We need a benchtop peristaltic pump for dispensing in small labs and pilot plants. People there fill bottles, feed reactors and move buffers, and they want only the tube to touch the liquid. It should cover everything from 0.01 ml/min to 2 litres a minute, against up to 0.5 bar, and nothing should run back when it stops. They use silicone pump tube with a 1.6 mm wall, from 4.0 to 11.1 mm outside. Changing a tube must need no tools and no more than 10 N of hand force. Flow or dose is set at the front with gloves on. Some customers will want a second tube on the same drive later, so keep that possible.

It shares crowded benches, so keep it within 160 mm wide, 285 mm deep and 260 mm high with one tube channel, everything included. One person carries it in one hand, so 5 kg at most. Tubes do split, and a spill must not reach the electrics. The outside gets wiped with 70% ethanol every day. People also rest a hand on the front, so it shouldn't tip with 50 N pushing down there. It runs on 220 V, 50 or 60 Hz, from a normal C13 cord, and the earth pin to the case must measure 0.1 ohm or less. Our foot pedal and remote cable end in a 15-way D-sub socket (DA-15), and the pump has to take that.

We expect to sell 3,000 a year at about 1,500 dollars, so parts and labour have to stay under 450 dollars. How it's made and who makes it is up to you.

The designer's answer:

**What the brief fixes**

The flow range is 200,000 to 1. Tube size gives part of it and speed the rest. All the tubes have a 1.6 mm wall, so two walls always measure 3.2 mm and one fixed roller gap suits every size.

Load cases:
- Holding the head shut on the 11.1 mm tube takes about 130 N by estimate: 100 N for the walls, 25 N for the bore and 8 N from the tube's retainers. I size the parts for 175 N, to leave room for pressure.
- Carrying: 4.2 kg is 41 N. I take 160 N at the handle for a jerk.
- A hand on the front: 50 N at the head's outer edge, and for strength 100 N on the head close to the case.

**Rollers, flow and speed**

Three 16 mm rollers run on a 15.5 mm radius. With a 2.4 mm gap the bed's radius is 15.5 + 8 + 2.4 = 25.9 mm.

The largest tube has a bore of 49 mm² and lies at a radius of 20.35 mm, so a turn sweeps 49 × 2π × 20.35 = 6.3 ml. Each roller shuts off about 16 mm of bore, or 0.8 ml. That leaves 3.9 ml a turn, and 2.3 l/min at 600 rpm.

The smallest tube has a 0.8 mm bore: 0.50 mm² × 2π × 23.9 = 0.075 ml a turn, or 0.0075 ml/min at 0.1 rpm. The drive must therefore cover 0.1 to 600 rpm.

| Choice | Options | Outcome |
|---|---|---|
| Rollers | Two | The bed must wrap over 180° and can't lift straight off |
| | **Three** | A 124° bed covers the 120° pitch, so one roller always seals |
| | Four | 6.3 − 4 × 0.8 = 3.1 ml a turn: 1.9 l/min, too little |
| Drive | **Stepper, direct** | Covers the range with no gears |
| | Stepper with 5:1 gear | 3,000 rpm at the motor, where a stepper has little torque left |
| | Servo with encoder | Works, but costs more; the 450 dollars decide against it |
| Opening | Screwed cover | Needs a tool |
| | Lever with plain 25 mm eccentric | About 17 N at the knob |
| | **Lever with eccentric in a ball bearing** | About 5 N at the knob |
| Case | Moulded housing | Large tools to pay off over 3,000 a year |
| | **Folded stainless sheet** | No moulds; stands ethanol; carries the earth |

**Getting an 11.1 mm tube in and out**

A pressure block carries the bed and slides up off the rotor. A camshaft turns in the block, and the ball bearing on its eccentric runs in a level track in the head's back. Half a turn of the lever lifts the block by 2 × 8 × cos 5° = 15.9 mm. The tightest passage, over a roller about 50° from the top, is then 11.5 mm. A 7 mm throw would leave 10.2 mm there, less than the tube.

The lever travels 190°, so the cam rests 5° past dead centre at both ends. Tube load holds it shut. Lifting the block bares the rotor, so on each head a switch must stop the motor before fingers can reach the rollers. That need is missed, and the model has no such switch. Still to be worked out: how it senses the block, how its lead leaves a head that comes off, and how it cuts the motor even when one part has failed.

With friction of 0.25 on the 5 mm shaft radius, opening takes 133 N × (1.25 + 0.70) / 56 = 4.6 N at the knob. Closing peaks at 94 × (1.25 + 1.80) / 56 = 5.1 N.

**Keeping the tube from creeping**

Rollers drag the tube along. On each side a notched slider presses it up against the block. The spring gives 0.2 N/mm × 19 mm = 3.8 N, and about 2 N at the slider's top position for thin tube. Beyond the bed the tube bends back at 33 mm radius, three diameters, so it doesn't kink.

**Leaks and the drive line**

The head stands on six posts, 10 mm in front of the front wall's inner face. Three drains in its floor let a leak out. A collar on the bracket keeps spills off the coupling, and a slot below drains the space in front of the motor. From there a leak would spread over the case's floor among the electrics, so a silicone funnel under the slot leads it out through the floor.

The coupling holds a polyurethane cushion that grips the rotor's 3 mm tang without backlash. The head comes off with two screws.

For a second channel, the rotor shaft has a slot in its front end and the head's front has two dowel holes. The added head needs 110 mm screws. Between the first block's face at 39.4 mm and the second head at 51 mm, 11.6 mm stays open for the tube.

**Panel, power and air**

A 3.5 inch touch display and four raised keys sit on a sloping panel. One film covers the keys and laps over the display's rim, so the keys can be pressed with gloves or wet hands. I allow 0.5 N m at 600 rpm, which is 31 W at the shaft and about 60 W from the mains, so a 75 W, 24 V supply fits. If an 80 mm fan passes a quarter of its 64 m³/h, 60 W warms the air by 11 K.

**Pieces, materials and processes at 3,000 a year**

| Piece | Material | Process and what it asks |
|---|---|---|
| Chassis, corner braces, cover | 304, 1.2 mm | Laser and bend; clinch nuts for threads |
| Foot arms | 304, 2.5 mm | Laser and bend; spot-welded under the floor |
| Supply panel | 5052, 2 mm | Laser and bend |
| Head bracket | A380 | Die casting; draft, cored holes, milled pilot and posts |
| Handle | Zinc, plated | Die casting; tapped feet |
| Head back, head front, block | PPS-GF40 | Injection moulding; even walls and ribs, fits milled afterwards |
| Retainers; knob | Acetal; PA6 | Injection moulding; knob moulded on the lever |
| Shaft, rollers, camshaft, eccentric, lever | 303 | Turning; fits finished after |
| Rotor discs | 304 | Laser; holes milled to size |
| Roller pins | 304 | Cold heading, ground |
| Coupling; cushion | Brass; polyurethane | Turning and milling; rubber moulding |
| Funnel | Silicone | Rubber moulding; its neck grips the floor's sheet |
| Overlay | PET film | Hot embossing, trimmed |
| Labels; display gasket | PET; foam | Die cutting |
| Retainer springs | 304 wire | Coiling |
| Control and interface boards | FR4 | Etched, parts placed and soldered |

Bought: NEMA 23 stepper, driver, supply, fan, C14 inlet with fuse, rocker switch, DA-15 plug, display, key switches, bearings, feet, fasteners and tube.

**Order of assembly**

1. Press the bearings into each roller with its pin already inside, since the pin's collar can't pass a bearing. Press the discs onto shaft and pins, then the main bearings onto the shaft.
2. Lay rotor, retainers and wave washer into the head's back; screw on the front.
3. Add block, camshaft with eccentric, and lever; gauge the gap.
4. Weld the braces into the chassis and the feet's arms under it, press in the clinch parts, weld on the studs, fit the feet and pull the funnel's neck into the floor.
5. Bolt motor, coupling and bracket behind the front wall; add panel, controls, rear fittings, supply and driver.
6. Wire it, earth first; fit the cover; test earth and insulation.
7. Mount the head, load a tube, weigh doses.

**Check against the brief**

| Target | Verdict |
|---|---|
| 0.01 ml/min to 2 l/min | To be tested; worked as 0.0075 ml/min to 2.3 l/min |
| 0.5 bar | To be tested; the head is sized for 1.4 bar, but 11.1 mm silicone is itself good for only about 0.7 bar |
| No run-back | To be tested; one roller is always on the bed |
| Only the tube touches the liquid | Met: one uncut tube runs right through the head |
| Tubes 4.0 to 11.1 mm, no tools | No tools: met by the lever. Fit to be tested: about 11.4 mm at the tightest point, with the block's play taken off, leaves 0.3 mm, and the tube's own tolerance must still be set against that |
| Hand force 10 N | To be tested; worked as 5.1 N |
| Gloved use | To be tested |
| Second tube later | Provided for, to be tested; adds 51 mm of depth. At 600 rpm two large tubes need at least 60 + 31 = 91 W, over the supply's 75 W, so the control holds two heads to 300 rpm, at half the flow each; the motor's torque curve must still show 2 × 0.5 = 1 N m at that speed |
| 160 × 285 × 260 mm | Met by the pump itself: 141 × 256 × 232 mm; a plugged-in cord needs more depth, and 285 − 256 = 29 mm is too little for a straight plug and its bend. Does the buyer count it in? |
| 5 kg, in one hand | Mass met: 4.2 kg. Grip missed: the handle leaves 22 − 3.5 = 18.5 mm for the fingers, where about 30 mm is usual, and 98 − 2 × 9 = 80 mm for the hand's width, where about 110 mm is usual. It must be taller and longer; 260 − 232 = 28 mm of height is free |
| Spills | To be tested; what gets past the collar leaves by the slot and the funnel, out through the floor. The joint between bracket and front wall still needs a gasket, which isn't in the model |
| Ethanol | To be tested; mostly stainless, PPS and PET outside |
| 50 N on the front | To be tested; worked as 215 N at the head's outer edge |
| 220 V, C13, DA-15 | Cord and voltage met: C14 inlet, and 220 V is within 5% of the supply's 230 V. The DA-15 plug fits the cables' sockets, but the buyer must tell us their pin layout |
| Earth 0.1 ohm | To be tested on every pump |
| 450 dollars | Not costed; direct stepper, folded case and moulded head serve it, but parts and labour must be added up from quotes |

Tipping sets the place of the front feet. With them under the case, the centre of mass would lie about 62 mm behind their centres by estimate, and the head's edge 71 mm in front of them. Then 40 × 62 / 71 = 35 N would lift the rear, or about 44 N if the pump tipped on the feet's front edges, and a resting hand could pull it over. So two arms carry the front feet 50 mm further forward, under the head. The centre of mass lies about 110 mm behind them and the head's edge 21 mm in front, and the pump stands 41 × 110 / 21 = 215 N. At a second head's edge, 72 mm in front, it stands (41 × 110 − 5 × 46) / 72 = 59 N, with that head's own 5 N counted. If 100 N press on the first head's edge, each arm carries about 64 N: 64 × 41 / 20.8 = 126 MPa in its section of 20 × 2.5 mm, where 304 yields at about 205 MPa.

The rotor's stop switch still holds up the pump's release.

Other weak spots:
- Nothing detects a stalled motor, so a missed dose goes unnoticed. This stays open: it takes a driver that reports stalls, or an encoder on the motor.
- Play and load open the 2.4 mm gap to about 2.65 mm in running, which costs some sealing margin. If a tube leaks at 0.5 bar, the bed must come closer.
- The lever's 3.9 mm neck sees 10 × 53.5 / 5.8 = 92 MPa at 10 N. Forced with 40 N, it could bend: 369 MPa, where annealed 303 yields at about 240 MPa. The lever needs a stronger steel, such as 17-4 PH.

design.py (build123d, millimetres) builds the pieces and their assembly, and ends with product, the parts list, where each made piece names the folder of its shop programs. Its other words: bodies: what moves as one, the first standing still; joins: how the copies of a body hold; joints: a tree, each at 0 in the pose drawn; after: joints that move first; holds_by: the pair that keeps a setting, or hand, or load; stops: copies that meet at the end of a range; loops: pins that close a linkage; followers: pushed along until they touch; springs: their two ends; order: each copy with the way it comes from, and how far; show: about six seconds of the product at work; comes_out: pulls right out; along: threaded on before the wire is fixed; pushed: stays until it is moved on; yearly: how many are made in a year; spec: the ratings, loads, sizes and flows of such a product; harnesses: wires and cables with their ends, holds and runs, cut to length; tolerances: datums, sizes and fits that matter, by piece. Part 1 of 3:

FILE: design.py
"""Benchtop dispensing peristaltic pump: a stepper drive in a stainless case, with a three-roller lever head."""
from math import acos, asin, cos, degrees, pi, radians, sin, sqrt, tan

from build123d import *


# Case; the rear wall stands at y = 0
WIDTH, DEPTH, FOOT_H, TOP = 135, 185, 10, 210
T, BEND_R, RELIEF, SEAM = 1.2, 1.2, 1.5, 0.2  # reliefs at the flanges' ends
SHOULDER_R, BEVEL, KNEE, LEAN, SLOPE_L, OVERHANG = 12, 15, 125.5, 26.5, 92.6, 2
FLANGE, MITRE, BRACE, BRACE_IN = 16, 11, (62, 12), 27.5
SCREW_IN = 6.5
REAR_SCREWS, FLOOR_SCREWS, FLOOR_SCREW_Z, SLOPE_SCREW = (42, 177), (33, 155), 19.5, 57
FEET = [(-49, 26), (49, 26), (-42, 222), (42, 222)]  # the front pair stands under the head, on arms
ARM, ARM_T = (20, 122, 232), 2.5  # width, rear end and front end
FUNNEL_Y, FUNNEL_HOLE, FUNNEL_R, FUNNEL_H = 166.8, 12, 14, 22.5  # under the slot in the head's bracket
FAN_Z, FAN_PITCH, FAN_GAP, GRILLE_R, GRILLE_W, GRILLE_ARC = 147, 71.5, 2, (16.5, 26.5, 36.5), 5, 60
INLET_AT, INLET_CUT, INLET_PITCH = (-37.5, 66.5), (27, 31), 36
INLET_PINS, FUSE_AT = {"L": (7, -3), "N": (-7, -3), "PE": (0, -7)}, 9.2  # IEC 60320 C14, seen from outside with earth down
PORT_AT, PORT_PITCH, PORT_H = (10, 87.5), 33.3, 8  # DA-15
SWITCH_AT, SWITCH_CUT, ROCKER_Z, ROCKER_R, ROCKER_TILT = (47, 76), (13, 19.2), 4, 8.8, 10
SWITCH_DEEP, SWITCH_FLOOR, TAB, TAB_PITCH = 12.5, 1.5, (4.8, 0.8, 7.5), 7
BLADE, BLADE_Z, CONTACT_R, EAR_W, EAR_FOOT = (4.8, 16, 0.5), -8.5, 0.8, 2, 5.2  # the switch's contact blade
ROCKER_SKIRT, ROCKER_STEM, ROCKER_PIN, PLUNGER_D, PLUNGER_L = 3, (4.4, 10.5), (2, 13.2), 2.6, 6
TOGGLE_WIRE, TOGGLE_FREE, TOGGLE_SEAT = 0.35, 10, 1  # the spring behind the rocker's plunger
VOLT_LABEL, VOLT_LABEL_Z, TYPE_LABEL, TYPE_LABEL_Z, LABEL_T, LABEL_R = (30, 9), 88, (50, 19), 60.5, 0.2, 0.5
HEAD_CUT, HEAD_CUT_Y, HEAD_CUT_EAR = (76, 50), -3, 9
VENT, VENT_Y, VENT_PITCH, VENT_GRID = (24, 4), 118, (28, 9), (2, 8)  # air inlet in the floor
HANDLE_Y, HANDLE_L, HANDLE_H, HANDLE_W, HANDLE_FOOT, HANDLE_T, HANDLE_R, HANDLE_TAP = 72.5, 98, 22, 10.5, 9, 3.5, 0.6, 8
CLINCH_HOLE, M3_HOLE, M4_HOLE, STUD_HOLE = {3: 4.2, 4: 5.4}, 3.4, 4.5, 6

# Panel; heights run up the slope from the knee
OVERLAY, OVERLAY_R, OVERLAY_S, OVERLAY_T, WINDOW, WINDOW_S = (116, 77), 5, 45.5, 0.254, (72, 52), 48.5  # film of 0.010 inch
KEY_X, KEY_D, KEY_L, KEY_H, KEY_TALL, ROUND_KEY_S, LONG_KEY_S = 47, 13, 24, 0.6, 8.5, 63.5, 38.5
KEYS = [(x, s) for x in (-KEY_X, KEY_X) for s in (ROUND_KEY_S, LONG_KEY_S)]
DISPLAY, GASKET_T, PANEL_WINDOW = (84, 64, 5.5), 2, (77, 57)  # the display's glass lies flush in the panel, under the film's rim

# Inside
BOARD_T, BOARD_R, BOARD_DEPTH, CONTROL, CONTROL_HOLES, PLUG_ROW = 1.6, 2, 8, (112, 72), (100, 62), -31
CONTROL_PLUGS = {"J1": (28, "+24V GND"), "J2": (14, "GND +24V NC"), "J3": (-34, "+5V STEP DIR ENA"), "J4": (-10, "+3V3 GND SPEED DE TX RX START REVERSE PEDAL")}
INTERFACE, INTERFACE_DROP = (44, 40), 13
SUPPLY, SUPPLY_AT, SUPPLY_HOLES, SUPPLY_STEP, SUPPLY_PITCH = (99, 97, 30), (81.5, 149.5), (74, 77), 17, 9.5
PANEL_X, PANEL_T, PANEL_FLANGE, PANEL_Z, PANEL_LEG = 61, 2, 19, (102, 196), (100, 128)
PANEL_STUD_X, PANEL_STUD_Z, PANEL_FOOT_Y = 49, (122, 172), 114
DRIVER, DRIVER_AT, DRIVER_PITCH, DRIVER_EAR = (24, 70, 56), (-47, 103), 84, 3
EARTH_STUDS, TIES, PANEL_TIES, TIE_SLOT, TIE_PITCH = [(-28, 46), (-10, 46)], [(24, 46), (5, 68)], (66, 86), (5, 2), 6

# Head and drive, seen from the front: x to the right, y up, z out of the head's rear face
AXIS_Z, POST_X, POST_Y, POST_D, POST_L = 70, 31, 21, 10, 10
SCREW_Y, HEEL, DOWEL_X, DOWEL_Y, DOWEL_L, DOWEL_HOLE = -18, 8, 25, -7, 18, 4.1  # the lower posts' heels keep the head from nodding
HEAD_W, HEAD_DOWN, HEAD_FOOT_R, HEAD_UP, HEAD_TOP_R, CREST = 84, 43, 24, 48, 20, (66, 62)
BACK_Z, SPLIT_Z, FRONT_Z, HEAD_L = 10, 25, 40, 51
WALL, PLATE, RIB, DRAFT, PLAY = 2.6, 3, 2, 0.6, 0.2
LEG_Y, GRIP_Y, GRIP_H, PANE_Y, PANE_H, GRIP_Z = -6, (0, 6, 10), 3, 17.5, 9, 34  # on the block's sides; the sunk panes run out to its rear
CHEEK_DEEP, CHEEK_X, LAND_Y, RAIL_W, RAIL_PLAY, HOOK_X, HOOK_Y = 5.8, 39.9, (3, 12), 78.7, 0.05, 37.4, 0  # the block's guides
LAND_RIB_Y, CELL_R = 8, 1.2  # the rib that backs the block's lands
CHEEK_Y, NOSE_R, NOSE_KNEE, SILL_Y, CORNER_Y = -8, 22, (26, 2), -13.4, -10  # the head's front
LUG_X, LUG_Y, SOCKET_D, SPIGOT_D, SPIGOT_L, DRAIN_X, DRAIN_D = 15, -37, 6.5, 6.47, 2, 24, 6  # screws that close the head, and drains
TUBE_OD, TUBE_ID, WRAP, TUBE_BEND, TUBE_DIP = 11.1, 7.9, 62, 33, 6  # size 18 pump tube, bent back at three diameters
PINCH_W, SWELL = 14, (5.9, 8.6, 10.4, 11)  # the flat tube between its folds, and its heights from there to the bed's end
SLIT = 0.05
ROLLER_D, ROLLER_L, ROLLER_BORE, ROLLER_R, GAP = 16, 20, 7.5, 15.5, 2.4  # play opens the gap to 2.55 on two tube walls of 1.6
DISC_D, DISC_T, DISC_SEAT, HUB_D, COLLAR_D, LEAD_D, LEAD_L, TIGHT = 42, 3, 12, 14, 5.4, 11.8, 2.2, 0.02
MAIN_BEARING, ROLLER_BEARING, CAM_BEARING = (10, 19, 5, 12.9), (4, 9, 4, 5.6), (25, 32, 4, 27.2)  # 6800, 684 and 6705: bore, outside, width, inner ring
WAVE = (18.6, 15.3, 0.25, 1)  # wave washer for a bearing of 19: outside, bore, sheet, working height
TANG, TANG_L, TANG_LEAD, SLOT, SHAFT_END, SHAFT_SLOT = 3, 9, 0.8, 3.4, 50, 8.5
CAM_Y, CAM_BORE, CAM_D, CAM_STUB, CAM_SQUARE, CAM_Z, THROW = 34, 10, 9.96, 7, 5, 0.5, 8
ECCENTRIC_T, ECCENTRIC_RIM, SQUARE_TIGHT, TRACK_DEEP, TRACK_PLAY = 5.5, 26.8, 0.03, 6.5, 0.15
LEVER_D, LEVER_L, LEVER_TAIL, LEVER_Z, OVER_CENTRE, REST_X = 6, 67, 4, 33.5, 5, 36
LEVER_THREAD, LEVER_NECK, LEVER_SHOULDER = 5, (3.9, 1.5), 6.5
KNOB_AT, KNOB_L, KNOB_D, KNOB_NECK, KNOB_TIP, KNOB_BELLY = 46, 20, 11.5, 8, 9, 5
RETAINER_X, RETAINER_T, RETAINER_FOOT, RETAINER_UP, RETAINER_DOWN = 37.5, 4, -27, 8.5, 1  # travel for tubes of 4 to 11.1
STEM, WING, NOTCH, NOTCH_DEEP, NIP, STOP, PEG, POD_Y, POD_Z = 12, 11, 30, 2.5, 0.5, (10, 2.5), (2.2, 8), -31.5, 34
SPRING_D, SPRING_WIRE, SPRING_L, SPRING_FREE, SPRING_SEAT = 4.2, 0.4, 13, 32, -29
MOTOR_S, MOTOR_L, MOTOR_PITCH, PILOT, MOTOR_SHAFT, MOTOR_BACK = 56.4, 76, 47.14, 38.1, 8, 23  # NEMA 23
BRACKET, BRACKET_T, BRACKET_STUDS, PILOT_DEEP, DRIP_D, DRIP_L, WEEP = (108, 68), 3.5, (94, 48), 3, 25, 8.5, (5, 16.5)
MOTOR_TAP, MOTOR_DRILL, POST_TAP, POST_DRILL, DOWEL_REAM, DOWEL_DRILL = 11, 14, 10.2, 11.5, 8.5, 9.1  # depths
COUPLING_D, COUPLING_L, COUPLING_BORE, COUPLING_SET, COUPLING_Z, POCKET, POCKET_DEEP = 18, 25, 14, 7, -26, (14.6, 7, 2.5), 9

INNER, FRONT_Y, FLOOR_Z = WIDTH - 2 * T, DEPTH - OVERHANG, FOOT_H + T
BED_R = ROLLER_R + ROLLER_D / 2 + GAP
TUBE_R, TUBE_WALL = BED_R - TUBE_OD / 2, (TUBE_OD - TUBE_ID) / 2
TUBE_HIGH = 2 * TUBE_WALL + SLIT, *SWELL
PINCH_R = ROLLER_D / 2 + TUBE_HIGH[0]
# The tube's walls are squeezed to these angles each way: about the top roller, and about the rotor
PINCH = degrees(acos((BED_R ** 2 - ROLLER_R ** 2 - PINCH_R ** 2) / (2 * ROLLER_R * PINCH_R)))
PINCH_BED = degrees(asin(PINCH_R * sin(radians(PINCH)) / BED_R))
BEND_X, BEND_Y = ((TUBE_R + TUBE_BEND) * part(radians(WRAP)) for part in (sin, cos))
REST_Y = CAM_Y - REST_X * tan(radians(OVER_CENTRE)) - LEVER_D / 2 / cos(radians(OVER_CENTRE))
SWING, STROKE = 180 + 2 * OVER_CENTRE, 2 * THROW * cos(radians(OVER_CENTRE))
BLOCK_Z, HOOK_Z = (BACK_Z + PLAY / 2, FRONT_Z - 3 * PLAY), BACK_Z - PLATE - PLAY / 2
TRACK_Y, TRACK_L, TRACK_W = CAM_Y + STROKE / 2 - TRACK_PLAY / 2 + 0.01, 2 * THROW + 1, CAM_BEARING[1] + TRACK_PLAY  # the tube holds the cam against the upper wall
DISC_GAP = ROLLER_L + 1
HUB = SPLIT_Z - DISC_GAP / 2, SPLIT_Z + DISC_GAP / 2
# Of each bearing, the ring that turns against its load is pressed, and the other slides
JOURNAL_D, HOUSING_D, PIN_D, ROLLER_SEAT = MAIN_BEARING[0] + 0.004, MAIN_BEARING[1] + 0.01, ROLLER_BEARING[0] - 0.005, ROLLER_BEARING[1] - 0.006
SEAT_D, PIN_HOLE, ECCENTRIC_D = DISC_SEAT + 0.03, ROLLER_BEARING[0] - 0.03, CAM_BEARING[0] + 0.006
PIN_L, COLLAR_L = DISC_GAP + 2 * DISC_T, ROLLER_L - 2 * ROLLER_BEARING[2] - 0.1
CAM_L = BLOCK_Z[1] - CAM_Z
HANDLE_PITCH = HANDLE_L - HANDLE_FOOT
TILT = radians(ROCKER_TILT)  # rocker and blade lean opposite ways by this much
PLUNGER_REACH = ((ROCKER_Z - BLADE_Z) * cos(TILT) - TAB[1] / 2 - BLADE[2] - PLUNGER_D / 2) / cos(2 * TILT) + PLUNGER_D / 2
TOGGLE_L = TOGGLE_SEAT + PLUNGER_REACH - PLUNGER_L

REAR = Plane.XZ
FLOOR = Plane((0, 0, FOOT_H), (-1, 0, 0), (0, 0, -1))
FRONT = Plane((0, FRONT_Y, 0), (-1, 0, 0), (0, 1, 0))
SLOPE = Plane((0, FRONT_Y, KNEE), (-1, 0, 0), (0, cos(radians(LEAN)), sin(radians(LEAN))))
DRIVE = Plane((0, FRONT_Y - T, AXIS_Z), (-1, 0, 0), (0, 1, 0))
HEAD = DRIVE.offset(POST_L)
CAM = Plane(HEAD.location * Location((0, CAM_Y), -OVER_CENTRE))
ROCKER = Plane(REAR.location * Location((*SWITCH_AT, ROCKER_Z), (-ROCKER_TILT, 0, 0)))
SUPPLY_BASE = Plane((PANEL_X - PANEL_T, *SUPPLY_AT), (0, 0, -1), (-1, 0, 0))
UP, DOWN = (Align.CENTER, Align.CENTER, Align.MIN), (Align.CENTER, Align.CENTER, Align.MAX)
STANDING, HANGING = (Align.CENTER, Align.MIN), (Align.CENTER, Align.MAX)
CUT, FLIP, SIDES = Mode.SUBTRACT, Rot(0, 180, 0), (-1, 1)


def corners(w, h, x=0, y=0):
    return [(x + i * w / 2, y + j * h / 2) for j in SIDES for i in SIDES]


def on(plane, x=0, y=0, z=0):
    return plane.location * Pos(x, y, z)


def tube_y(x):
    """The height of the tube's axis where it leaves the head."""
    return BEND_Y - sqrt(TUBE_BEND ** 2 - (BEND_X - x) ** 2)


NOTCH_Y = tube_y(RETAINER_X + RETAINER_T / 2) - TUBE_OD / 2 / cos(radians(NOTCH)) + NIP
slope_screw = on(SLOPE, 0, SLOPE_SCREW, -SCREW_IN).position
COVER_SCREWS = [*[(1, SCREW_IN, z) for z in REAR_SCREWS], *[(1, y, FLOOR_SCREW_Z) for y in FLOOR_SCREWS],
                *[(-1, SCREW_IN, z) for z in REAR_SCREWS], (-1, FRONT_Y - SCREW_IN, REAR_SCREWS[0]), (-1, slope_screw.Y, slope_screw.Z)]
COVER_PLACES = [Location((side * WIDTH / 2, y, z), (0, side * 90, 0)) for side, y, z in COVER_SCREWS]
FAN_PINS, MOTOR_BOSSES = corners(FAN_PITCH, FAN_PITCH, 0, FAN_Z), corners(MOTOR_PITCH, MOTOR_PITCH)
POSTS, HEAD_SCREWS, DOWELS, LUGS = ([(-x, y), (x, y)] for x, y in ((POST_X, POST_Y), (POST_X, SCREW_Y), (DOWEL_X, DOWEL_Y), (LUG_X, LUG_Y)))
INLET_SCREWS = [(INLET_AT[0] + i * INLET_PITCH / 2, INLET_AT[1]) for i in SIDES]
PORT_POSTS = [(PORT_AT[0] + i * PORT_PITCH / 2, PORT_AT[1]) for i in SIDES]
PORT_PINS = [*[(2.77 * (k - 3.5), 1.42) for k in range(8)], *[(2.77 * (k - 3), -1.42) for k in range(7)]]
STANDOFFS = corners(*CONTROL_HOLES, 0, OVERLAY_S)
DRIVER_STUDS = [(DRIVER_AT[0], DRIVER_AT[1] + i * DRIVER_PITCH / 2) for i in SIDES]
ROLLERS = [(ROLLER_R * cos(radians(a)), ROLLER_R * sin(radians(a))) for a in (90, 210, 330)]


# Case
def bend_section(t, r, leg):
    """A right-angle bend and its flange: outer faces on x = 0 and y = 0, the flange runs down."""
    with BuildSketch() as section:
        Rectangle(t + r, leg, align=Align.MAX)
        fillet(section.vertices().group_by(Axis.Y)[-1].sort_by(Axis.X)[-1], t + r)
        with Locations((-t - r, -t - r)):
            Circle(r, mode=CUT)
            Rectangle(2 * r, leg, align=HANGING, mode=CUT)
    return section.sketch


def d_shape(w, h, r):
    with BuildSketch() as shape:
        Trapezoid(w, h, 80, rotation=180)
        fillet(shape.vertices(), r)
    return shape.sketch


def head_window(gap):
    with BuildSketch() as window:
        with Locations((0, HEAD_CUT_Y)):
            RectangleRounded(HEAD_CUT[0] - 2 * gap, HEAD_CUT[1] - 2 * gap, 1)
        with Locations(POSTS):
            Circle(HEAD_CUT_EAR - gap)
    return window.sketch


def make_chassis():
    crown, flat = on(SLOPE, 0, SLOPE_L).position, INNER - 2 * (T + BEND_R)
    flanges = [(REAR, FOOT_H + BEVEL + 4, TOP - SHOULDER_R - 2), (FLOOR, BEVEL + 3.5, FRONT_Y - 14), (FRONT, FOOT_H + 14, KNEE - 6), (SLOPE, 6, SLOPE_L - 16)]
    with BuildPart() as chassis:
        with BuildSketch(Plane.YZ):
            with BuildLine():
                FilletPolyline((0, TOP - T - SEAM), (0, FOOT_H + BEVEL), (BEVEL, FOOT_H), (FRONT_Y, FOOT_H), (FRONT_Y, KNEE), (crown.Y, crown.Z), radius=T + BEND_R)
                offset(amount=T, side=Side.LEFT)
            make_face()
        extrude(amount=INNER / 2 - SEAM, both=True)
        tips = chassis.edges().filter_by(lambda e: abs(e.length - T) < 0.01 and e.center().Z > TOP - SHOULDER_R).sort_by(Axis.Y)
        fillet(tips[:2], SHOULDER_R - T - SEAM)
        fillet(tips[2:], SHOULDER_R + 0.5)
        for wall, start, end in flanges:
            with BuildSketch(wall):
                with Locations([(i * INNER / 2, (start + end) / 2) for i in SIDES]):
                    Rectangle(INNER - flat, end - start)
                with Locations(corners(INNER, end - start + RELIEF, 0, (start + end) / 2)):
                    SlotOverall(INNER - flat + 2 * T, RELIEF)
                    Rectangle(INNER - flat, RELIEF)
            extrude(amount=-T, mode=CUT)
            with BuildSketch(Plane(on(wall, 0, end) * Rot(90, 0, 0))):
                with Locations((INNER / 2, 0)):
                    add(bend_section(T, BEND_R, FLANGE))
                mirror(about=Plane.YZ)
            extrude(amount=end - start)
            chamfer(chassis.edges(Select.LAST).filter_by(Axis.X).group_by(Axis(wall.origin, wall.z_dir))[0], MITRE)
        with BuildSketch(REAR):
            with Locations((0, FAN_Z)), PolarLocations(0, 4):
                for r in GRILLE_R:
                    SlotArc(Edge.make_circle(r, start_angle=-GRILLE_ARC / 2, end_angle=GRILLE_ARC / 2), GRILLE_W)
            with Locations(FAN_PINS):
                Circle(M4_HOLE / 2)
            with Locations(INLET_AT):
                RectangleRounded(*INLET_CUT, 2)
            with Locations(INLET_SCREWS):
                Circle(CLINCH_HOLE[3] / 2)
            with Locations(PORT_AT):
                add(d_shape(28, 10.4, 2.8))
            with Locations(PORT_POSTS):
                Circle(1.6)
            with Locations(SWITCH_AT):
                Rectangle(*SWITCH_CUT)
        extrude(amount=-T, mode=CUT)
        with BuildSketch(Plane.XY.offset(FOOT_H)):
            with Locations((0, FUNNEL_Y)):
                Circle(FUNNEL_HOLE / 2)
            with Locations(FEET[:2]):
                Circle(CLINCH_HOLE[4] / 2)
            with Locations((PANEL_STUD_X, PANEL_FOOT_Y)):
                Circle(M4_HOLE / 2)
            with Locations((0, VENT_Y)), GridLocations(*VENT_PITCH, *VENT_GRID):
                SlotOverall(*VENT)
            with Locations(TIES), GridLocations(0, TIE_PITCH, 1, 2):
                SlotOverall(*TIE_SLOT)
        extrude(amount=T, mode=CUT)
        with BuildSketch(FRONT):
            with Locations((0, AXIS_Z)):
                add(head_window(0))
        extrude(amount=-T, mode=CUT)
        with BuildSketch(SLOPE):
            with Locations((0, WINDOW_S)):
                RectangleRounded(*PANEL_WINDOW, 1)
            with Locations(KEYS):
                Circle(KEY_D / 2 - 1.5)
            with Locations(STANDOFFS):
                Circle(CLINCH_HOLE[3] / 2)
        extrude(amount=-T, mode=CUT)
        with Locations(COVER_PLACES):
            Cylinder(CLINCH_HOLE[4] / 2, 2 * T, align=DOWN, mode=CUT)
    return chassis.part


def make_corner_brace():
    """Spot-welded across the flanges of floor and front wall, which carries motor and head."""
    with BuildPart() as brace:
        with BuildSketch():
            SlotOverall(*BRACE)
        extrude(amount=T)
    return brace.part


def make_foot_arm():
    """Spot-welded under the floor, whose underside lies on z = 0; steps up in front of the case and carries a front foot."""
    wide, rear, front = ARM
    step, lag = FRONT_Y + 1, ARM_T * tan(radians(22.5))
    with BuildPart() as arm:
        with BuildSketch(Plane.YZ):
            Polygon((rear, -ARM_T), (step + lag, -ARM_T), (step + lag + ARM_T, 0), (front, 0),
                    (front, ARM_T), (step + ARM_T, ARM_T), (step, 0), (rear, 0), align=None)
            for level, r in ((0, ARM_T), (ARM_T, 2 * ARM_T)):  # inside and outside of the two bends
                fillet(vertices().filter_by(lambda v: rear + 1 < v.X < front - 1 and abs(abs(v.Y) - level) < 0.01), r)
        extrude(amount=wide / 2, both=True)
        fillet(arm.edges().filter_by(Axis.Z), 6)
        with Locations((0, FEET[2][1], 0)):
            Cylinder(CLINCH_HOLE[4] / 2, 4 * ARM_T, mode=CUT)
    return arm.part


def make_cover():
    knee = KNEE + OVERHANG * tan(radians(LEAN / 2))
    with BuildPart() as outside:
        with BuildSketch(Plane.XZ):
            Rectangle(WIDTH, TOP, align=STANDING)
            fillet(vertices().group_by(Axis.Y)[-1], SHOULDER_R)
        extrude(amount=-DEPTH)
        with BuildSketch(Plane.YZ):
            Polygon((0, FOOT_H + BEVEL), (BEVEL, FOOT_H), (DEPTH, FOOT_H), (DEPTH, knee), (DEPTH - (TOP - knee) * tan(radians(LEAN)), TOP), (0, TOP), align=None)
        extrude(amount=WIDTH, both=True, mode=Mode.INTERSECT)
    skin = outside.faces().filter_by(lambda f: abs(f.normal_at().Y) < 0.01 and f.center().Z > FOOT_H + 1)
    with BuildPart() as cover:
        add(Solid.thicken(Shell(skin), -T))
        with Locations(COVER_PLACES):
            Cylinder(M4_HOLE / 2, 4 * T, mode=CUT)
        with Locations([(0, HANDLE_Y + i * HANDLE_PITCH / 2, TOP) for i in SIDES]):
            Cylinder(M4_HOLE / 2, 4 * T, mode=CUT)
    return cover.part


def arch(span, rise, camber, r):
    with BuildSketch() as shape:
        with BuildLine():
            ThreePointArc((-span / 2, rise - camber), (0, rise), (span / 2, rise - camber))
            Polyline((span / 2, rise - camber), (span / 2, -5), (-span / 2, -5), (-span / 2, rise - camber))
        make_face()
        fillet(shape.vertices().group_by(Axis.Y)[-1], r)
    return shape.sketch


def make_handle():
    """Lies on its side, as it is cast: the feet stand on y = 0."""
    with BuildPart() as handle:
        with BuildSketch(Plane.XY.offset(-HANDLE_W / 2)):
            add(arch(HANDLE_L, HANDLE_H, 4.5, 15))
            add(arch(HANDLE_L - 2 * HANDLE_FOOT, HANDLE_H - HANDLE_T, 3, 11), mode=CUT)
        extrude(amount=HANDLE_W)
        draft(handle.faces().filter_by(Plane.XY, reverse=True), Plane.XY, -1)
        fillet(handle.faces().filter_by(Plane.XY).edges(), HANDLE_R)
        split(bisect_by=Plane.ZX)
        with Locations([Location((i * HANDLE_PITCH / 2, 0, 0), (-90, 0, 0)) for i in SIDES]):
            Cylinder(2, HANDLE_TAP, align=UP, mode=CUT)  # M4
            Cylinder(1.65, HANDLE_TAP + 2, align=UP, mode=CUT)
    return handle.part


def make_supply_panel():
    """The web's outer face lies on x = 0."""
    bend = 2 * PANEL_T
    with BuildPart() as panel:
        with BuildSketch(Plane.YZ):
            Polygon((T + bend, PANEL_Z[0]), (PANEL_LEG[0], PANEL_Z[0]), (PANEL_LEG[0], FLOOR_Z + bend), (PANEL_LEG[1], FLOOR_Z + bend),
                    (PANEL_LEG[1], PANEL_Z[1]), (T + bend, PANEL_Z[1]), align=None)
            fillet(vertices().filter_by(lambda v: v.X > bend + T + 1 and v.Y > PANEL_Z[0] - 1), 5)
            with Locations(corners(*SUPPLY_HOLES[::-1], *SUPPLY_AT)):
                Circle(M3_HOLE / 2, mode=CUT)
            with Locations([(PANEL_FOOT_Y, z) for z in PANEL_TIES]), GridLocations(0, TIE_PITCH, 1, 2):
                SlotOverall(*TIE_SLOT, mode=CUT)
        extrude(amount=-PANEL_T)
        with BuildSketch(Plane((0, T, PANEL_Z[0]), (0, -1, 0), (0, 0, 1))):
            add(bend_section(PANEL_T, PANEL_T, PANEL_FLANGE))
        extrude(amount=PANEL_Z[1] - PANEL_Z[0])
        with BuildSketch(Plane((0, PANEL_LEG[1], FLOOR_Z), (0, 0, -1), (0, -1, 0))):
            add(bend_section(PANEL_T, PANEL_T, PANEL_FLANGE))
        extrude(amount=PANEL_LEG[1] - PANEL_LEG[0])
        with Locations([Location((PANEL_STUD_X - PANEL_X, T, z), (90, 0, 0)) for z in PANEL_STUD_Z]):
            Cylinder(STUD_HOLE / 2, bend * 2, mode=CUT)
        with Locations((PANEL_STUD_X - PANEL_X, PANEL_FOOT_Y, FLOOR_Z)):
            Cylinder(CLINCH_HOLE[4] / 2, bend * 2, mode=CUT)
    return panel.part


def make_funnel():
    """Stands on the floor, on z = 0; its neck grips the floor's sheet and lets a leak out below."""
    neck, bore = FUNNEL_HOLE / 2, FUNNEL_HOLE / 2 - 1.5
    with BuildPart() as funnel:
        Cone(neck + 1.5, FUNNEL_R, FUNNEL_H, align=UP)
        Cylinder(neck - 0.05, T, align=DOWN)
        with Locations((0, 0, -T)):
            Cone(neck - 0.5, neck + 1, 4, align=DOWN)
        Cone(bore, FUNNEL_R - 1.5, FUNNEL_H, align=UP, mode=CUT)
        Hole(bore)
    return funnel.part


def make_label(size):
    with BuildPart() as label:
        with BuildSketch():
            RectangleRounded(*size, LABEL_R)
        extrude(amount=LABEL_T)
    return label.part


def key_pads():
    with BuildPart() as pads:
        with BuildSketch():
            with Locations(KEYS[::2]):
                Circle(KEY_D / 2)
            with Locations(KEYS[1::2]):
                SlotOverall(KEY_L, KEY_D, rotation=90)
        extrude(amount=KEY_H, taper=45)
    return pads.part


def make_overlay():
    with BuildPart() as overlay:
        with BuildSketch():
            with Locations((0, OVERLAY_S)):
                RectangleRounded(*OVERLAY, OVERLAY_R)
            with Locations((0, WINDOW_S)):
                RectangleRounded(*WINDOW, 1, mode=CUT)
        extrude(amount=OVERLAY_T)
        add(key_pads().moved(Pos(0, 0, OVERLAY_T)))
        add(key_pads(), mode=CUT)
    return overlay.part


def make_display_gasket():
    with BuildPart() as gasket:
        with BuildSketch():
            RectangleRounded(*DISPLAY[:2], 1)
            RectangleRounded(*PANEL_WINDOW, 1, mode=CUT)
        extrude(amount=GASKET_T)
    return gasket.part


def make_control_board():
    with BuildPart() as board:
        with BuildSketch():
            RectangleRounded(*CONTROL, BOARD_R)
            with Locations(corners(*CONTROL_HOLES)):
                Circle(1.6, mode=CUT)
        extrude(amount=BOARD_T)
    return board.part


def make_interface_board():
    with BuildPart() as board:
        with BuildSketch():
            with Locations((0, -INTERFACE_DROP)):
                RectangleRounded(*INTERFACE, BOARD_R)
            with GridLocations(PORT_PITCH, 0, 2, 1):
                Circle(1.6, mode=CUT)
            with Locations(PORT_PINS):
                Circle(0.5, mode=CUT)
        extrude(amount=BOARD_T)
    return board.part


# Drive
def make_head_bracket():
    """The face that bears on the front wall lies on z = 0; the motor stands behind, the head on six posts in front."""
    tall = MOTOR_BACK - BRACKET_T
    with BuildPart() as bracket:
        with BuildSketch():
            RectangleRounded(*BRACKET, 6)
        extrude(amount=-BRACKET_T, taper=2)
        with BuildSketch():
            add(head_window(2))
        extrude(amount=T, taper=5)
        with BuildSketch(Plane.XY.offset(T)):
            with Locations(POSTS):
                Circle(POST_D / 2)
            with Locations(DOWELS):
                Circle(4.4)
            with Locations([(x, y - HEEL + PLAY) for x, y in HEAD_SCREWS]):
                RectangleRounded(POST_D - 2 * PLAY, POST_D / 2 + HEEL, 2, align=STANDING)
        extrude(amount=POST_L - T, taper=2)
        with Locations((0, 0, T)):
            Cone(DRIP_D / 2, DRIP_D / 2 - 0.3, DRIP_L - T, align=UP)  # leads spills round the coupling
        fillet(bracket.edges().filter_by(lambda e: e.is_closed and abs(e.center().Z - T) < 0.01), 0.6)
        with BuildSketch(Plane.XY.offset(-BRACKET_T)):
            Circle(PILOT / 2 + 3.5)
            with Locations(MOTOR_BOSSES):
                Circle(5.3)
            for angle in (45, -45):
                Rectangle(MOTOR_PITCH / cos(radians(45)), 3.6, rotation=angle)
            fillet(vertices(), 1.5)
        extrude(amount=-tall, taper=1.5)
        fillet(bracket.faces().filter_by(Plane.XY).filter_by_position(Axis.Z, -BRACKET_T - 0.1, -BRACKET_T + 0.1)[0].inner_wires()[0].edges(), 1)
        with Locations((0, 0, -MOTOR_BACK)):
            Cone(PILOT / 2 - 0.4, PILOT / 2 - 1.1, tall, align=UP, mode=CUT)
            Cylinder(PILOT / 2 + 0.03, PILOT_DEEP, align=UP, mode=CUT)
            with Locations(MOTOR_BOSSES):
                Cylinder(2.5, MOTOR_TAP, align=UP, mode=CUT)  # M5
                Cylinder(2.1, MOTOR_DRILL, align=UP, mode=CUT)
        with BuildSketch(Plane.XY.offset(-MOTOR_BACK)):  # a way for the set screw's key above, a drain below
            Rectangle(WEEP[0], BRACKET[1])
        extrude(amount=WEEP[1], taper=1.5, mode=CUT)
        with Locations([(x, y, T) for x, y in MOTOR_BOSSES] + [(x, y, POST_L) for x, y in POSTS]):
            Cone(1.7, 2.2, 8.5, align=DOWN, mode=CUT)
        with Locations((0, 0, -BRACKET_T)):
            Cone(COUPLING_D / 2 + 0.8, COUPLING_D / 2 + 1.3, BRACKET_T + DRIP_L, align=UP, mode=CUT)
            with Locations(corners(*BRACKET_STUDS)):
                Cone(STUD_HOLE / 2 + 0.2, STUD_HOLE / 2, BRACKET_T, align=UP, mode=CUT)
        with Locations([(x, y, POST_L) for x, y in HEAD_SCREWS]):
            Cylinder(2, POST_TAP, align=DOWN, mode=CUT)  # M4
            Cylinder(1.65, POST_DRILL, align=DOWN, mode=CUT)
        with Locations([(x, y, POST_L) for x, y in DOWELS]):
            Cylinder(2 - TIGHT / 2, DOWEL_REAM, align=DOWN, mode=CUT)
            Cylinder(1.9, DOWEL_DRILL, align=DOWN, mode=CUT)
    return bracket.part


def make_coupling():
    with BuildPart() as coupling:
        Cylinder(COUPLING_D / 2, COUPLING_L, align=UP)
        chamfer(coupling.edges().filter_by(GeomType.CIRCLE), 0.5)
        Cylinder(MOTOR_SHAFT / 2 + 0.01, COUPLING_BORE, align=UP, mode=CUT)
        with BuildSketch(Plane.XY.offset(COUPLING_L)):
            RectangleRounded(*POCKET)
        extrude(amount=-POCKET_DEEP, mode=CUT)
        with Locations(Location((0, 0, COUPLING_SET), (-90, 0, 0))):
            Cylinder(2, COUPLING_D, align=UP, mode=CUT)  # M4
    return coupling.part


def make_cushion():
    """Fills the coupling's pocket and grips the rotor's tang; it takes up a head that sits 0.25 off the motor's axis."""
    with BuildPart() as cushion:
        with BuildSketch():
            RectangleRounded(*POCKET)
            offset(amount=0.05)
            Rectangle(JOURNAL_D + 3 * PLAY, TANG - 0.1, mode=CUT)
        extrude(amount=POCKET_DEEP)
        chamfer(cushion.faces().sort_by(Axis.Z)[-1].inner_wires()[0].edges(), TANG_LEAD)
    return cushion.part


# Head
def head_foot(top):
    with BuildSketch() as foot:
        with Locations((0, -HEAD_DOWN)):
            Rectangle(HEAD_W, HEAD_DOWN + top, align=STANDING)
        fillet(foot.vertices().group_by(Axis.Y)[0], HEAD_FOOT_R)
    return foot.sketch


def head_pods():
    """The corners that house the retainers' springs."""
    with BuildSketch() as pods:
        with Locations((0, POD_Y)):
            Rectangle(HEAD_W, CHEEK_Y - POD_Y, align=STANDING)
        fillet(pods.vertices().group_by(Axis.Y)[0], 2.5)
    return pods.sketch


def head_top(width, bottom):
    with BuildSketch() as top:
        with Locations((0, bottom)):
            Rectangle(width, HEAD_UP - bottom, align=STANDING)
        fillet(top.vertices().group_by(Axis.Y)[-1], HEAD_TOP_R)
    return top.sketch


def head_crest():
    with BuildSketch() as crest:
        with Locations((0, CREST[1])):
            Trapezoid(CREST[0], 22, 60, align=HANGING)
        fillet(crest.vertices().group_by(Axis.Y)[-1], 14)
    return crest.sketch


def head_nose():
    with BuildSketch() as nose:
        add(head_foot(CORNER_Y))
        with BuildLine():
            flank = Polyline((HEAD_W / 2, CORNER_Y), NOSE_KNEE, (NOSE_R * sin(radians(55)), NOSE_R * cos(radians(55))))
            RadiusArc(flank @ 1, (0, NOSE_R), -NOSE_R)
            Line((0, CORNER_Y), flank @ 0)
            mirror(about=Plane.YZ)
        make_face()
    return nose.sketch


def rotor_room(outline, lug_d):
    """The room inside the head's walls, between the retainers' channels and round the screws' lugs."""
    with BuildSketch() as room:
        add(outline)
        offset(amount=-WALL)
        Rectangle(2 * (RETAINER_X - RETAINER_T / 2 - PLAY - RIB), 200, mode=Mode.INTERSECT)
        with Locations([(i * (POST_X + 5), SCREW_Y) for i in SIDES]):
            SlotCenterToCenter(10, M4_HOLE + 2 * RIB, mode=CUT)
        with Locations([(i * LUG_X, LUG_Y - 5) for i in SIDES]):
            SlotCenterToCenter(10, lug_d, rotation=90, mode=CUT)
    return room.sketch


def channels(low, high=0):
    with BuildSketch() as pair:
        with Locations([(i * RETAINER_X, low) for i in SIDES]):
            Rectangle(RETAINER_T + 2 * PLAY, high - low, align=STANDING)
    return pair.sketch


def openings():
    """Between the head's halves: the tube's way over the sills, the windows for the retainers' stops, and the drains."""
    half, low, high = FRONT_Z - SPLIT_Z, RETAINER_FOOT - RETAINER_DOWN, RETAINER_FOOT + STOP[1] + RETAINER_UP
    with BuildPart() as gate:
        with BuildSketch(Plane.ZY.offset(-HEAD_W)):
            with Locations((SPLIT_Z, 0)):
                Polygon((0, SILL_Y), (4, SILL_Y + 0.2), (half, CORNER_Y), (half, 100), (-half, 100), (-half, CORNER_Y), (-4, SILL_Y + 0.2), align=None)
        extrude(amount=2 * HEAD_W)
        with BuildSketch(Plane.ZY.offset(RETAINER_X), Plane.ZY.offset(-RETAINER_X - HEAD_W / 2)):
            with Locations((SPLIT_Z, 0)):
                w = STOP[0] / 2 + PLAY
                Polygon((0, low - 0.06), (w, low), (w, high), (0, high + 0.06), (-w, high), (-w, low), align=None)
        extrude(amount=HEAD_W / 2)
        with Locations([Location((x, -HEAD_DOWN, SPLIT_Z), (90, 0, 0)) for x in (-DRAIN_X, 0, DRAIN_X)]):
            Cylinder(DRAIN_D / 2, 4 * WALL)
    return gate.part


def back_outline():
    with BuildSketch() as outline:
        add([head_foot(CHEEK_Y), head_pods(), head_top(2 * (HOOK_X - PLAY), CHEEK_Y), head_crest()])
    return outline.sketch


def make_head_back():
    _, outside, wide, _ = MAIN_BEARING
    with BuildPart() as back:
        with BuildSketch(Plane.XY.offset(BACK_Z)):
            add([head_foot(CHEEK_Y), head_pods()])
        extrude(amount=SPLIT_Z - BACK_Z, taper=DRAFT)
        with BuildSketch(Plane.XY.offset(SPLIT_Z)):
            add([rotor_room(head_foot(20), 11), channels(SPRING_SEAT + 1)])
        extrude(amount=BACK_Z - SPLIT_Z, taper=DRAFT, mode=CUT)
        add(openings(), mode=CUT)
        with BuildSketch(Plane.XY.offset(SPLIT_Z)):
            add(channels(SPRING_SEAT, SPRING_SEAT + 2))
        extrude(amount=-SPRING_D / 2 - PLAY, mode=CUT)
        with BuildSketch(Plane.XY.offset(BACK_Z)):
            add(back_outline())
        extrude(amount=-BACK_Z, taper=DRAFT)
        with BuildSketch(Plane.XY.offset(BACK_Z)):  # rails for the block's hooks
            add(head_top(RAIL_W, CHEEK_Y - 1))
        extrude(amount=-PLATE)
        with BuildSketch():  # pockets between the ribs
            add(back_outline())
            offset(amount=-WALL)
            with Locations((0, TRACK_Y)):
                SlotCenterToCenter(TRACK_L, TRACK_W + 8, mode=CUT)
            Circle(outside / 2 + WALL, mode=CUT)
            with Locations(HEAD_SCREWS + DOWELS):
                Circle(4.5, mode=CUT)
            with Locations(HEAD_SCREWS):
                Rectangle(RIB, HEAD_DOWN, align=HANGING, mode=CUT)
            with Locations([(x, y - 5) for x, y in LUGS]):
                SlotCenterToCenter(10, 11, rotation=90, mode=CUT)
            with GridLocations(0, -SCREW_Y, 1, 3):
                Rectangle(HEAD_W, RIB, mode=CUT)
            Rectangle(RIB, 200, mode=CUT)
        extrude(amount=BACK_Z - PLATE, taper=1, mode=CUT)
        with BuildSketch():
            with Locations((0, TRACK_Y)):
                SlotCenterToCenter(TRACK_L, TRACK_W)
        extrude(amount=TRACK_DEEP, mode=CUT)
        with BuildSketch(Plane.XY.offset(TRACK_DEEP)):
            with Locations((0, CAM_Y + STROKE / 2)):
                SlotCenterToCenter(STROKE + 0.6, CAM_D + 3 * PLAY, rotation=90)
        extrude(amount=BACK_Z - TRACK_DEEP, taper=-DRAFT, mode=CUT)
        with Locations((0, 0, BACK_Z)):
            Cylinder(HOUSING_D / 2, wide, align=DOWN, mode=CUT)
        with Locations((0, 0, BACK_Z - PLATE - wide)):
            Cone(outside / 2 - 1.1, outside / 2 - 1.2, PLATE, align=UP, mode=CUT)
        Cylinder(outside / 2 + WALL + 1, BACK_Z - PLATE - wide, align=UP, mode=CUT)
        with Locations(HEAD_SCREWS):
            Cone(M4_HOLE / 2 + 0.15, M4_HOLE / 2 - 0.1, SPLIT_Z, align=UP, mode=CUT)
        with BuildSketch(Plane.XY.offset(1)) as dowels:  # a hole for one dowel and a slot for the other, with a lead-in
            with Locations(DOWELS[0]):
                Circle(DOWEL_HOLE / 2)
            with Locations(DOWELS[1]):
                SlotCenterToCenter(3 * PLAY, DOWEL_HOLE)
        extrude(amount=BACK_Z, mode=CUT)
        extrude(dowels.sketch, amount=-1, taper=-35, mode=CUT)
        with Locations(LUGS):
            Cone(3.2, 3, SPLIT_Z - 5, align=UP, mode=CUT)
            Cylinder(1.6, SPLIT_Z, align=UP, mode=CUT)
            with Locations((0, 0, SPLIT_Z)):
                Cylinder(SOCKET_D / 2, SPIGOT_L + PLAY, align=DOWN, mode=CUT)
    return back.part


def make_head_front():
    bore, outside, wide, _ = MAIN_BEARING
    floor = HEAD_L - PLATE
    with BuildPart() as front:
        with BuildSketch(Plane.XY.offset(SPLIT_Z)):
            add(head_nose())
        extrude(amount=HEAD_L - SPLIT_Z, taper=DRAFT)
        chamfer(front.edges().group_by(Axis.Z)[-1], 2.5)
        with BuildSketch(Plane.XY.offset(SPLIT_Z)):
            add(head_pods())
            Rectangle(HEAD_W, 2 * -SILL_Y + 2, mode=CUT)
        extrude(amount=POD_Z - SPLIT_Z, taper=DRAFT)
        with BuildSketch(Plane.XY.offset(SPLIT_Z)):
            add(rotor_room(head_nose(), 7))
        extrude(amount=floor - SPLIT_Z, taper=DRAFT, mode=CUT)
        for low, high, end in ((SPRING_SEAT + 1, -20, POD_Z - WALL), (-23, 0, FRONT_Z)):
            with BuildSketch(Plane.XY.offset(SPLIT_Z)):
                add(channels(low, high))
            extrude(amount=end - SPLIT_Z, taper=DRAFT, mode=CUT)
        with BuildSketch(Plane.XY.offset(SPLIT_Z)):
            with Locations([(i * (RETAINER_X - 0.6), -19) for i in SIDES]):
                SlotOverall(15, 2.8, rotation=90)
        extrude(amount=floor - SPLIT_Z, taper=DRAFT, mode=CUT)
        with BuildSketch(Plane.XY.offset(SPLIT_Z)):
            add(channels(SPRING_SEAT, SPRING_SEAT + 2))
        extrude(amount=SPRING_D / 2 + PLAY, mode=CUT)
        add(openings(), mode=CUT)
        with Locations((0, 0, FRONT_Z)):
            Cone(outside / 2 + WALL, outside / 2 + WALL + 0.1, floor - FRONT_Z, align=UP)
            Cylinder(HOUSING_D / 2, wide + WAVE[3], align=UP, mode=CUT)
            Cylinder(WAVE[1] / 2, floor - FRONT_Z, align=UP, mode=CUT)
        with Locations([(x, y, HEAD_L) for x, y in DOWELS]):  # the dowels for a second head are pressed in here
            Cone(4, 4.15, BACK_Z, align=DOWN)
            Hole(2 - TIGHT, DOWEL_L - BACK_Z)
        Hole(bore / 2 + 1)
        with Locations((0, 0, SPLIT_Z)):
            with Locations(HEAD_SCREWS):
                Cone(M4_HOLE / 2 + 0.15, M4_HOLE / 2 - 0.1, HEAD_L - SPLIT_Z, align=UP, mode=CUT)
            with Locations([(x, y, -SPIGOT_L) for x, y in LUGS]):
                Cylinder(SPIGOT_D / 2, SPIGOT_L, align=UP)
                Cone(1.25, 1.05, 22, align=UP, mode=CUT)
    return front.part


def tube_way(r):
    """At r from the rotor's axis over the bed, then bent back and out of both sides."""
    with BuildLine() as way:
        bed = CenterArc((0, 0), r, 90, -WRAP)
        JernArc(bed @ 1, bed % 1, TUBE_BEND + TUBE_R - r, WRAP - TUBE_DIP)
        mirror(about=Plane.YZ)
    return Wire(way.edges())


def under_bed(r):
    way = tube_way(r)
    with BuildSketch() as room:
        with BuildLine():
            add(way)
            Polyline(way @ 0, ((way @ 0).X, -HEAD_W), ((way @ 1).X, -HEAD_W), way @ 1)
        make_face()
    return room.sketch


def bed_room():
    """Under the block's bed: between the skirts at its ends, and through their arches, which centre the tube."""
    with BuildPart() as room:
        with BuildSketch():
            with Locations((0, LEG_Y)):
                Trapezoid(2 * CHEEK_X + PLAY, HEAD_UP, 90 - DRAFT, align=STANDING)
                Rectangle(2 * HEAD_W, HEAD_W, align=HANGING)
        extrude(amount=HEAD_L)
        with BuildSketch(Plane.ZY):
            with Locations((SPLIT_Z, LEG_Y)):
                Trapezoid(16, 6, 45, align=STANDING)
        extrude(amount=HEAD_W, both=True)
        with BuildSketch(Plane.XY.offset(BLOCK_Z[0])):
            add(under_bed(BED_R))
        extrude(amount=BLOCK_Z[1] - BLOCK_Z[0], mode=Mode.INTERSECT)
    return room.part


def lever_slot():
    half, top = LEVER_D / 2 + PLAY, 2 * CREST[1]
    flare = (top - REST_Y) * tan(radians(DRAFT))
    with BuildPart() as slot:
        with BuildSketch(Plane.ZY):
            with Locations((LEVER_Z, 0)):
                Polygon((-half + 0.2, REST_Y - 20), (half - 0.2, REST_Y - 20), (half + flare, top), (-half - flare, top), align=None)
        extrude(amount=HEAD_W, both=True)
        with BuildSketch():
            Polygon((-REST_X - 14, 0), (REST_X + 14, 0), (REST_X + 14, REST_Y - 10), (REST_X, REST_Y), (-REST_X, REST_Y), (-REST_X - 14, REST_Y - 10), align=None)
        extrude(amount=HEAD_L, mode=CUT)
        Box(2 * REST_X + 28, 2 * top, 2 * HEAD_L, mode=Mode.INTERSECT)
    return slot.part


def hook_grooves():
    """Between the block's rear face and its hooks, where the rails of the head's back run."""
    with BuildPart() as grooves:
        with BuildSketch(Plane.XZ.offset(-HOOK_Y)):
            with Locations([(i * (HOOK_X + CHEEK_X) / 2, HOOK_Z) for i in SIDES]):
                Rectangle(CHEEK_X - HOOK_X + PLAY, PLATE + 1.5 * PLAY, align=STANDING)
        extrude(amount=HOOK_Y - LEG_Y + 2, taper=-DRAFT)
    return grooves.part


def side_panes():
    with BuildPart() as panes:
        with BuildSketch(Plane.XY.offset(GRIP_Z)):
            with Locations([(i * HEAD_W / 2, PANE_Y) for i in SIDES]):
                Rectangle(1.6, PANE_H)
        extrude(amount=BLOCK_Z[0] - GRIP_Z, taper=-DRAFT)
        fillet(panes.edges().filter_by(Axis.X).group_by(Axis.Z)[-1], 1.5)
    return panes.part

def make_pressure_block():
    (rear, face), web = BLOCK_Z, LEVER_Z - LEVER_D / 2 - PLATE
    inside, shelf = HEAD_W / 2 - WALL, REST_Y - 1.6
    with BuildPart() as block:
        with BuildSketch(Plane.XY.offset(rear)):
            add(head_top(HEAD_W, LEG_Y - 2))
        extrude(amount=face - rear, taper=DRAFT)
        fillet(block.edges().group_by(Axis.Z)[-1], 1.5)
        with BuildSketch(Plane.XY.offset(rear)):
            add(head_crest())
        extrude(amount=LEVER_Z - rear, taper=DRAFT)
        with BuildSketch(Plane.XY.offset(rear)):
            Polygon((HEAD_W / 2 - 1, GRIP_Y[0]), (HEAD_W / 2 + GRIP_H, GRIP_Y[1]), (HEAD_W / 2 - 1, GRIP_Y[2]), align=None)
            mirror(about=Plane.YZ)
        extrude(amount=GRIP_Z - rear, taper=DRAFT)
        add([bed_room(), lever_slot(), side_panes()], mode=CUT)
        with BuildSketch(Plane.XY.offset(rear)):  # cells between the ribs
            add([head_top(HEAD_W, LEG_Y - 2), head_crest()])
            offset(amount=-WALL)
            add(under_bed(BED_R + WALL), mode=CUT)
            with Locations((0, CAM_Y)):
                Circle(CAM_D / 2 + WALL, mode=CUT)
                Rectangle(RIB, HEAD_W, mode=CUT)
                Rectangle(HEAD_W, RIB, mode=CUT)
            with Locations((0, LAND_RIB_Y)):
                Rectangle(HEAD_W, RIB, mode=CUT)
            fillet(vertices().filter_by_position(Axis.Y, LEG_Y, LAND_Y[1]), CELL_R)
        extrude(amount=web - rear, taper=DRAFT, mode=CUT)
        with BuildSketch(Plane.XY.offset(web)):  # and under the lever's rests
            Polygon((13.5, LEG_Y), (inside - 0.4, LEG_Y), (inside - 0.4, shelf - 3), (REST_X - 1, shelf), (13.5, shelf), align=None)
            add(under_bed(BED_R + WALL + 0.3), mode=CUT)
            with Locations((0, LAND_RIB_Y)):
                Rectangle(HEAD_W, RIB + 0.6, mode=CUT)
            fillet(vertices().filter_by_position(Axis.Y, LEG_Y, LAND_Y[1]), CELL_R)
            mirror(about=Plane.YZ)
        extrude(amount=face - PLATE - web, taper=DRAFT, mode=CUT)
        with BuildSketch(Plane.XY.offset(rear)):  # cheeks that straddle the head's back
            with Locations([(i * (HEAD_W / 2 + CHEEK_X) / 2, LEG_Y + 1) for i in SIDES]):
                Rectangle(HEAD_W / 2 - CHEEK_X, LAND_Y[1] - LEG_Y, align=STANDING)
        extrude(amount=-CHEEK_DEEP, taper=DRAFT)
        with Locations([(i * (RAIL_W / 2 + RAIL_PLAY + 0.5), sum(LAND_Y) / 2, rear) for i in SIDES]):  # their lands take the rollers' side thrust
            Box(1, LAND_Y[1] - LAND_Y[0], PLATE, align=DOWN)
        with BuildSketch(Plane.XY.offset(HOOK_Z)):  # hooks behind its rails keep the tube from tilting the block
            with Locations([(i * (HOOK_X + 2), HOOK_Y) for i in SIDES]):
                Rectangle(4, HOOK_Y - LEG_Y - 1 - PLAY, align=HANGING)
        extrude(amount=rear - CHEEK_DEEP - HOOK_Z, taper=DRAFT)
        add(hook_grooves(), mode=CUT)
        with Locations((0, CAM_Y)):
            Hole(CAM_BORE / 2)
    return block.part


def retainer_notch():
    """A vee that slopes as the tube does."""
    rise, slope = 2 * NOTCH_DEEP, tube_y(RETAINER_X - RETAINER_T / 2) - tube_y(RETAINER_X + RETAINER_T / 2)
    with BuildPart() as notch:
        with BuildSketch():
            with Locations((0, NOTCH_Y)):
                Polygon((0, 0), *[(i * rise / tan(radians(NOTCH)), rise) for i in (1, -1)], align=None)
        extrude(amount=RETAINER_T + 1, dir=(0, slope, -RETAINER_T))
        split(bisect_by=Plane.ZX.offset(NOTCH_Y + NOTCH_DEEP + PLAY), keep=Keep.BOTTOM)
    return notch.part


def make_retainer():
    """Lies flat, its outer face on z = 0; y is the height in the head."""
    with BuildPart() as retainer:
        with BuildSketch():
            with Locations((0, NOTCH_Y + NOTCH_DEEP)):
                Rectangle(FRONT_Z - BACK_Z - 3 * PLAY, WING, align=HANGING)
                chamfer(vertices().group_by(Axis.Y)[-1], 3)
                chamfer(vertices().group_by(Axis.Y)[0], 1)
                Rectangle(STEM, NOTCH_Y + NOTCH_DEEP - RETAINER_FOOT, align=HANGING)
            with Locations((0, SPRING_SEAT + SPRING_L)):
                Rectangle(SPRING_D + 2 * PLAY, SPRING_L, align=HANGING, mode=CUT)
        extrude(amount=-RETAINER_T + 0.2, taper=DRAFT)
        add(retainer_notch(), mode=CUT)
        with Locations((0, SPRING_SEAT + SPRING_L - PEG[1] / 2 + PLAY, -RETAINER_T / 2)):  # guides the spring
            Box(PEG[0], PEG[1], PEG[0])
        with BuildSketch():  # the stop arches over the spring
            with Locations((0, RETAINER_FOOT)):
                Rectangle(*STOP, align=STANDING)
        extrude(amount=2.2, taper=DRAFT)
        with Locations((0, RETAINER_FOOT)):
            Box(SPRING_D + 2 * PLAY, 2 * STOP[1], 1, mode=CUT)
    return retainer.part


def make_rotor_shaft():
    with BuildPart() as shaft:
        for d, start, end in ((JOURNAL_D, -TANG_L, SHAFT_END), (SEAT_D, BACK_Z + LEAD_L, FRONT_Z - LEAD_L), (HUB_D, *HUB)):
            with Locations((0, 0, start)):
                Cylinder(d / 2, end - start, align=UP)
        with Locations(Pos(0, 0, BACK_Z), Pos(0, 0, FRONT_Z) * FLIP):  # a disc finds its pins before it grips the seat
            Cone(LEAD_D / 2, SEAT_D / 2, LEAD_L, align=UP)
        ends = shaft.edges().filter_by(GeomType.CIRCLE).group_by(Axis.Z)
        chamfer(ends[0] + ends[-1], 0.5)
        with BuildSketch(Plane.YZ):
            flat = TANG / 2
            Polygon((flat - TANG_LEAD, -TANG_L), (HUB_D, -TANG_L), (HUB_D, 0), (flat, 0), (flat, TANG_LEAD - TANG_L), align=None)
            mirror(about=Plane.YZ)
        extrude(amount=HUB_D, both=True, mode=CUT)
        with Locations((0, 0, SHAFT_END)):
            Box(12, SLOT, SHAFT_SLOT, align=DOWN, mode=CUT)  # takes the tang of a second head
    return shaft.part


def make_rotor_disc():
    with BuildPart() as disc:
        Cylinder(DISC_D / 2, DISC_T, align=UP)
        Hole(DISC_SEAT / 2)
        with Locations(ROLLERS):
            Hole(PIN_HOLE / 2)
    return disc.part


def make_roller():
    wide = ROLLER_BEARING[2]
    with BuildPart() as roller:
        Cylinder(ROLLER_D / 2, ROLLER_L)
        chamfer(roller.edges().filter_by(GeomType.CIRCLE), 0.5)
        Hole(ROLLER_BORE / 2)
        with Locations([(0, 0, i * (ROLLER_L - wide) / 2) for i in SIDES]):
            Cylinder(ROLLER_SEAT / 2, wide, mode=CUT)
    return roller.part


def make_roller_pin():
    with BuildPart() as pin:
        Cylinder(PIN_D / 2, PIN_L)
        chamfer(pin.edges().filter_by(GeomType.CIRCLE), 0.3)
        Cylinder(COLLAR_D / 2, COLLAR_L)
    return pin.part


def make_camshaft():
    with BuildPart() as shaft:
        Cylinder(CAM_STUB / 2, ECCENTRIC_T, align=UP)
        chamfer(shaft.edges().group_by(Axis.Z)[0], 0.8)
        Box(CAM_SQUARE + SQUARE_TIGHT, CAM_SQUARE + SQUARE_TIGHT, ECCENTRIC_T, align=UP, mode=Mode.INTERSECT)  # sets the throw square to the lever
        with Locations((0, 0, ECCENTRIC_T)):
            Cylinder(CAM_D / 2, CAM_L - ECCENTRIC_T, align=UP)
        chamfer(shaft.edges().group_by(Axis.Z)[-1], 0.5)
        with Locations(Location((LEVER_SHOULDER - LEVER_TAIL, 0, LEVER_Z - CAM_Z), (0, 90, 0))):
            Cylinder(LEVER_D / 2, CAM_D, align=UP, mode=CUT)
            Cylinder(LEVER_THREAD / 2, CAM_D, align=DOWN, mode=CUT)  # M5
    return shaft.part


def make_eccentric():
    with BuildPart() as eccentric:
        Cylinder(ECCENTRIC_D / 2, ECCENTRIC_T, align=UP)
        Cylinder(ECCENTRIC_RIM / 2, ECCENTRIC_T - CAM_BEARING[2], align=UP)
        ends = eccentric.edges().filter_by(GeomType.CIRCLE).group_by(Axis.Z)
        chamfer(ends[0] + ends[-1], 0.3)
        with Locations((0, -THROW)):
            Box(CAM_SQUARE, CAM_SQUARE, ECCENTRIC_T, align=UP, mode=CUT)
    return eccentric.part
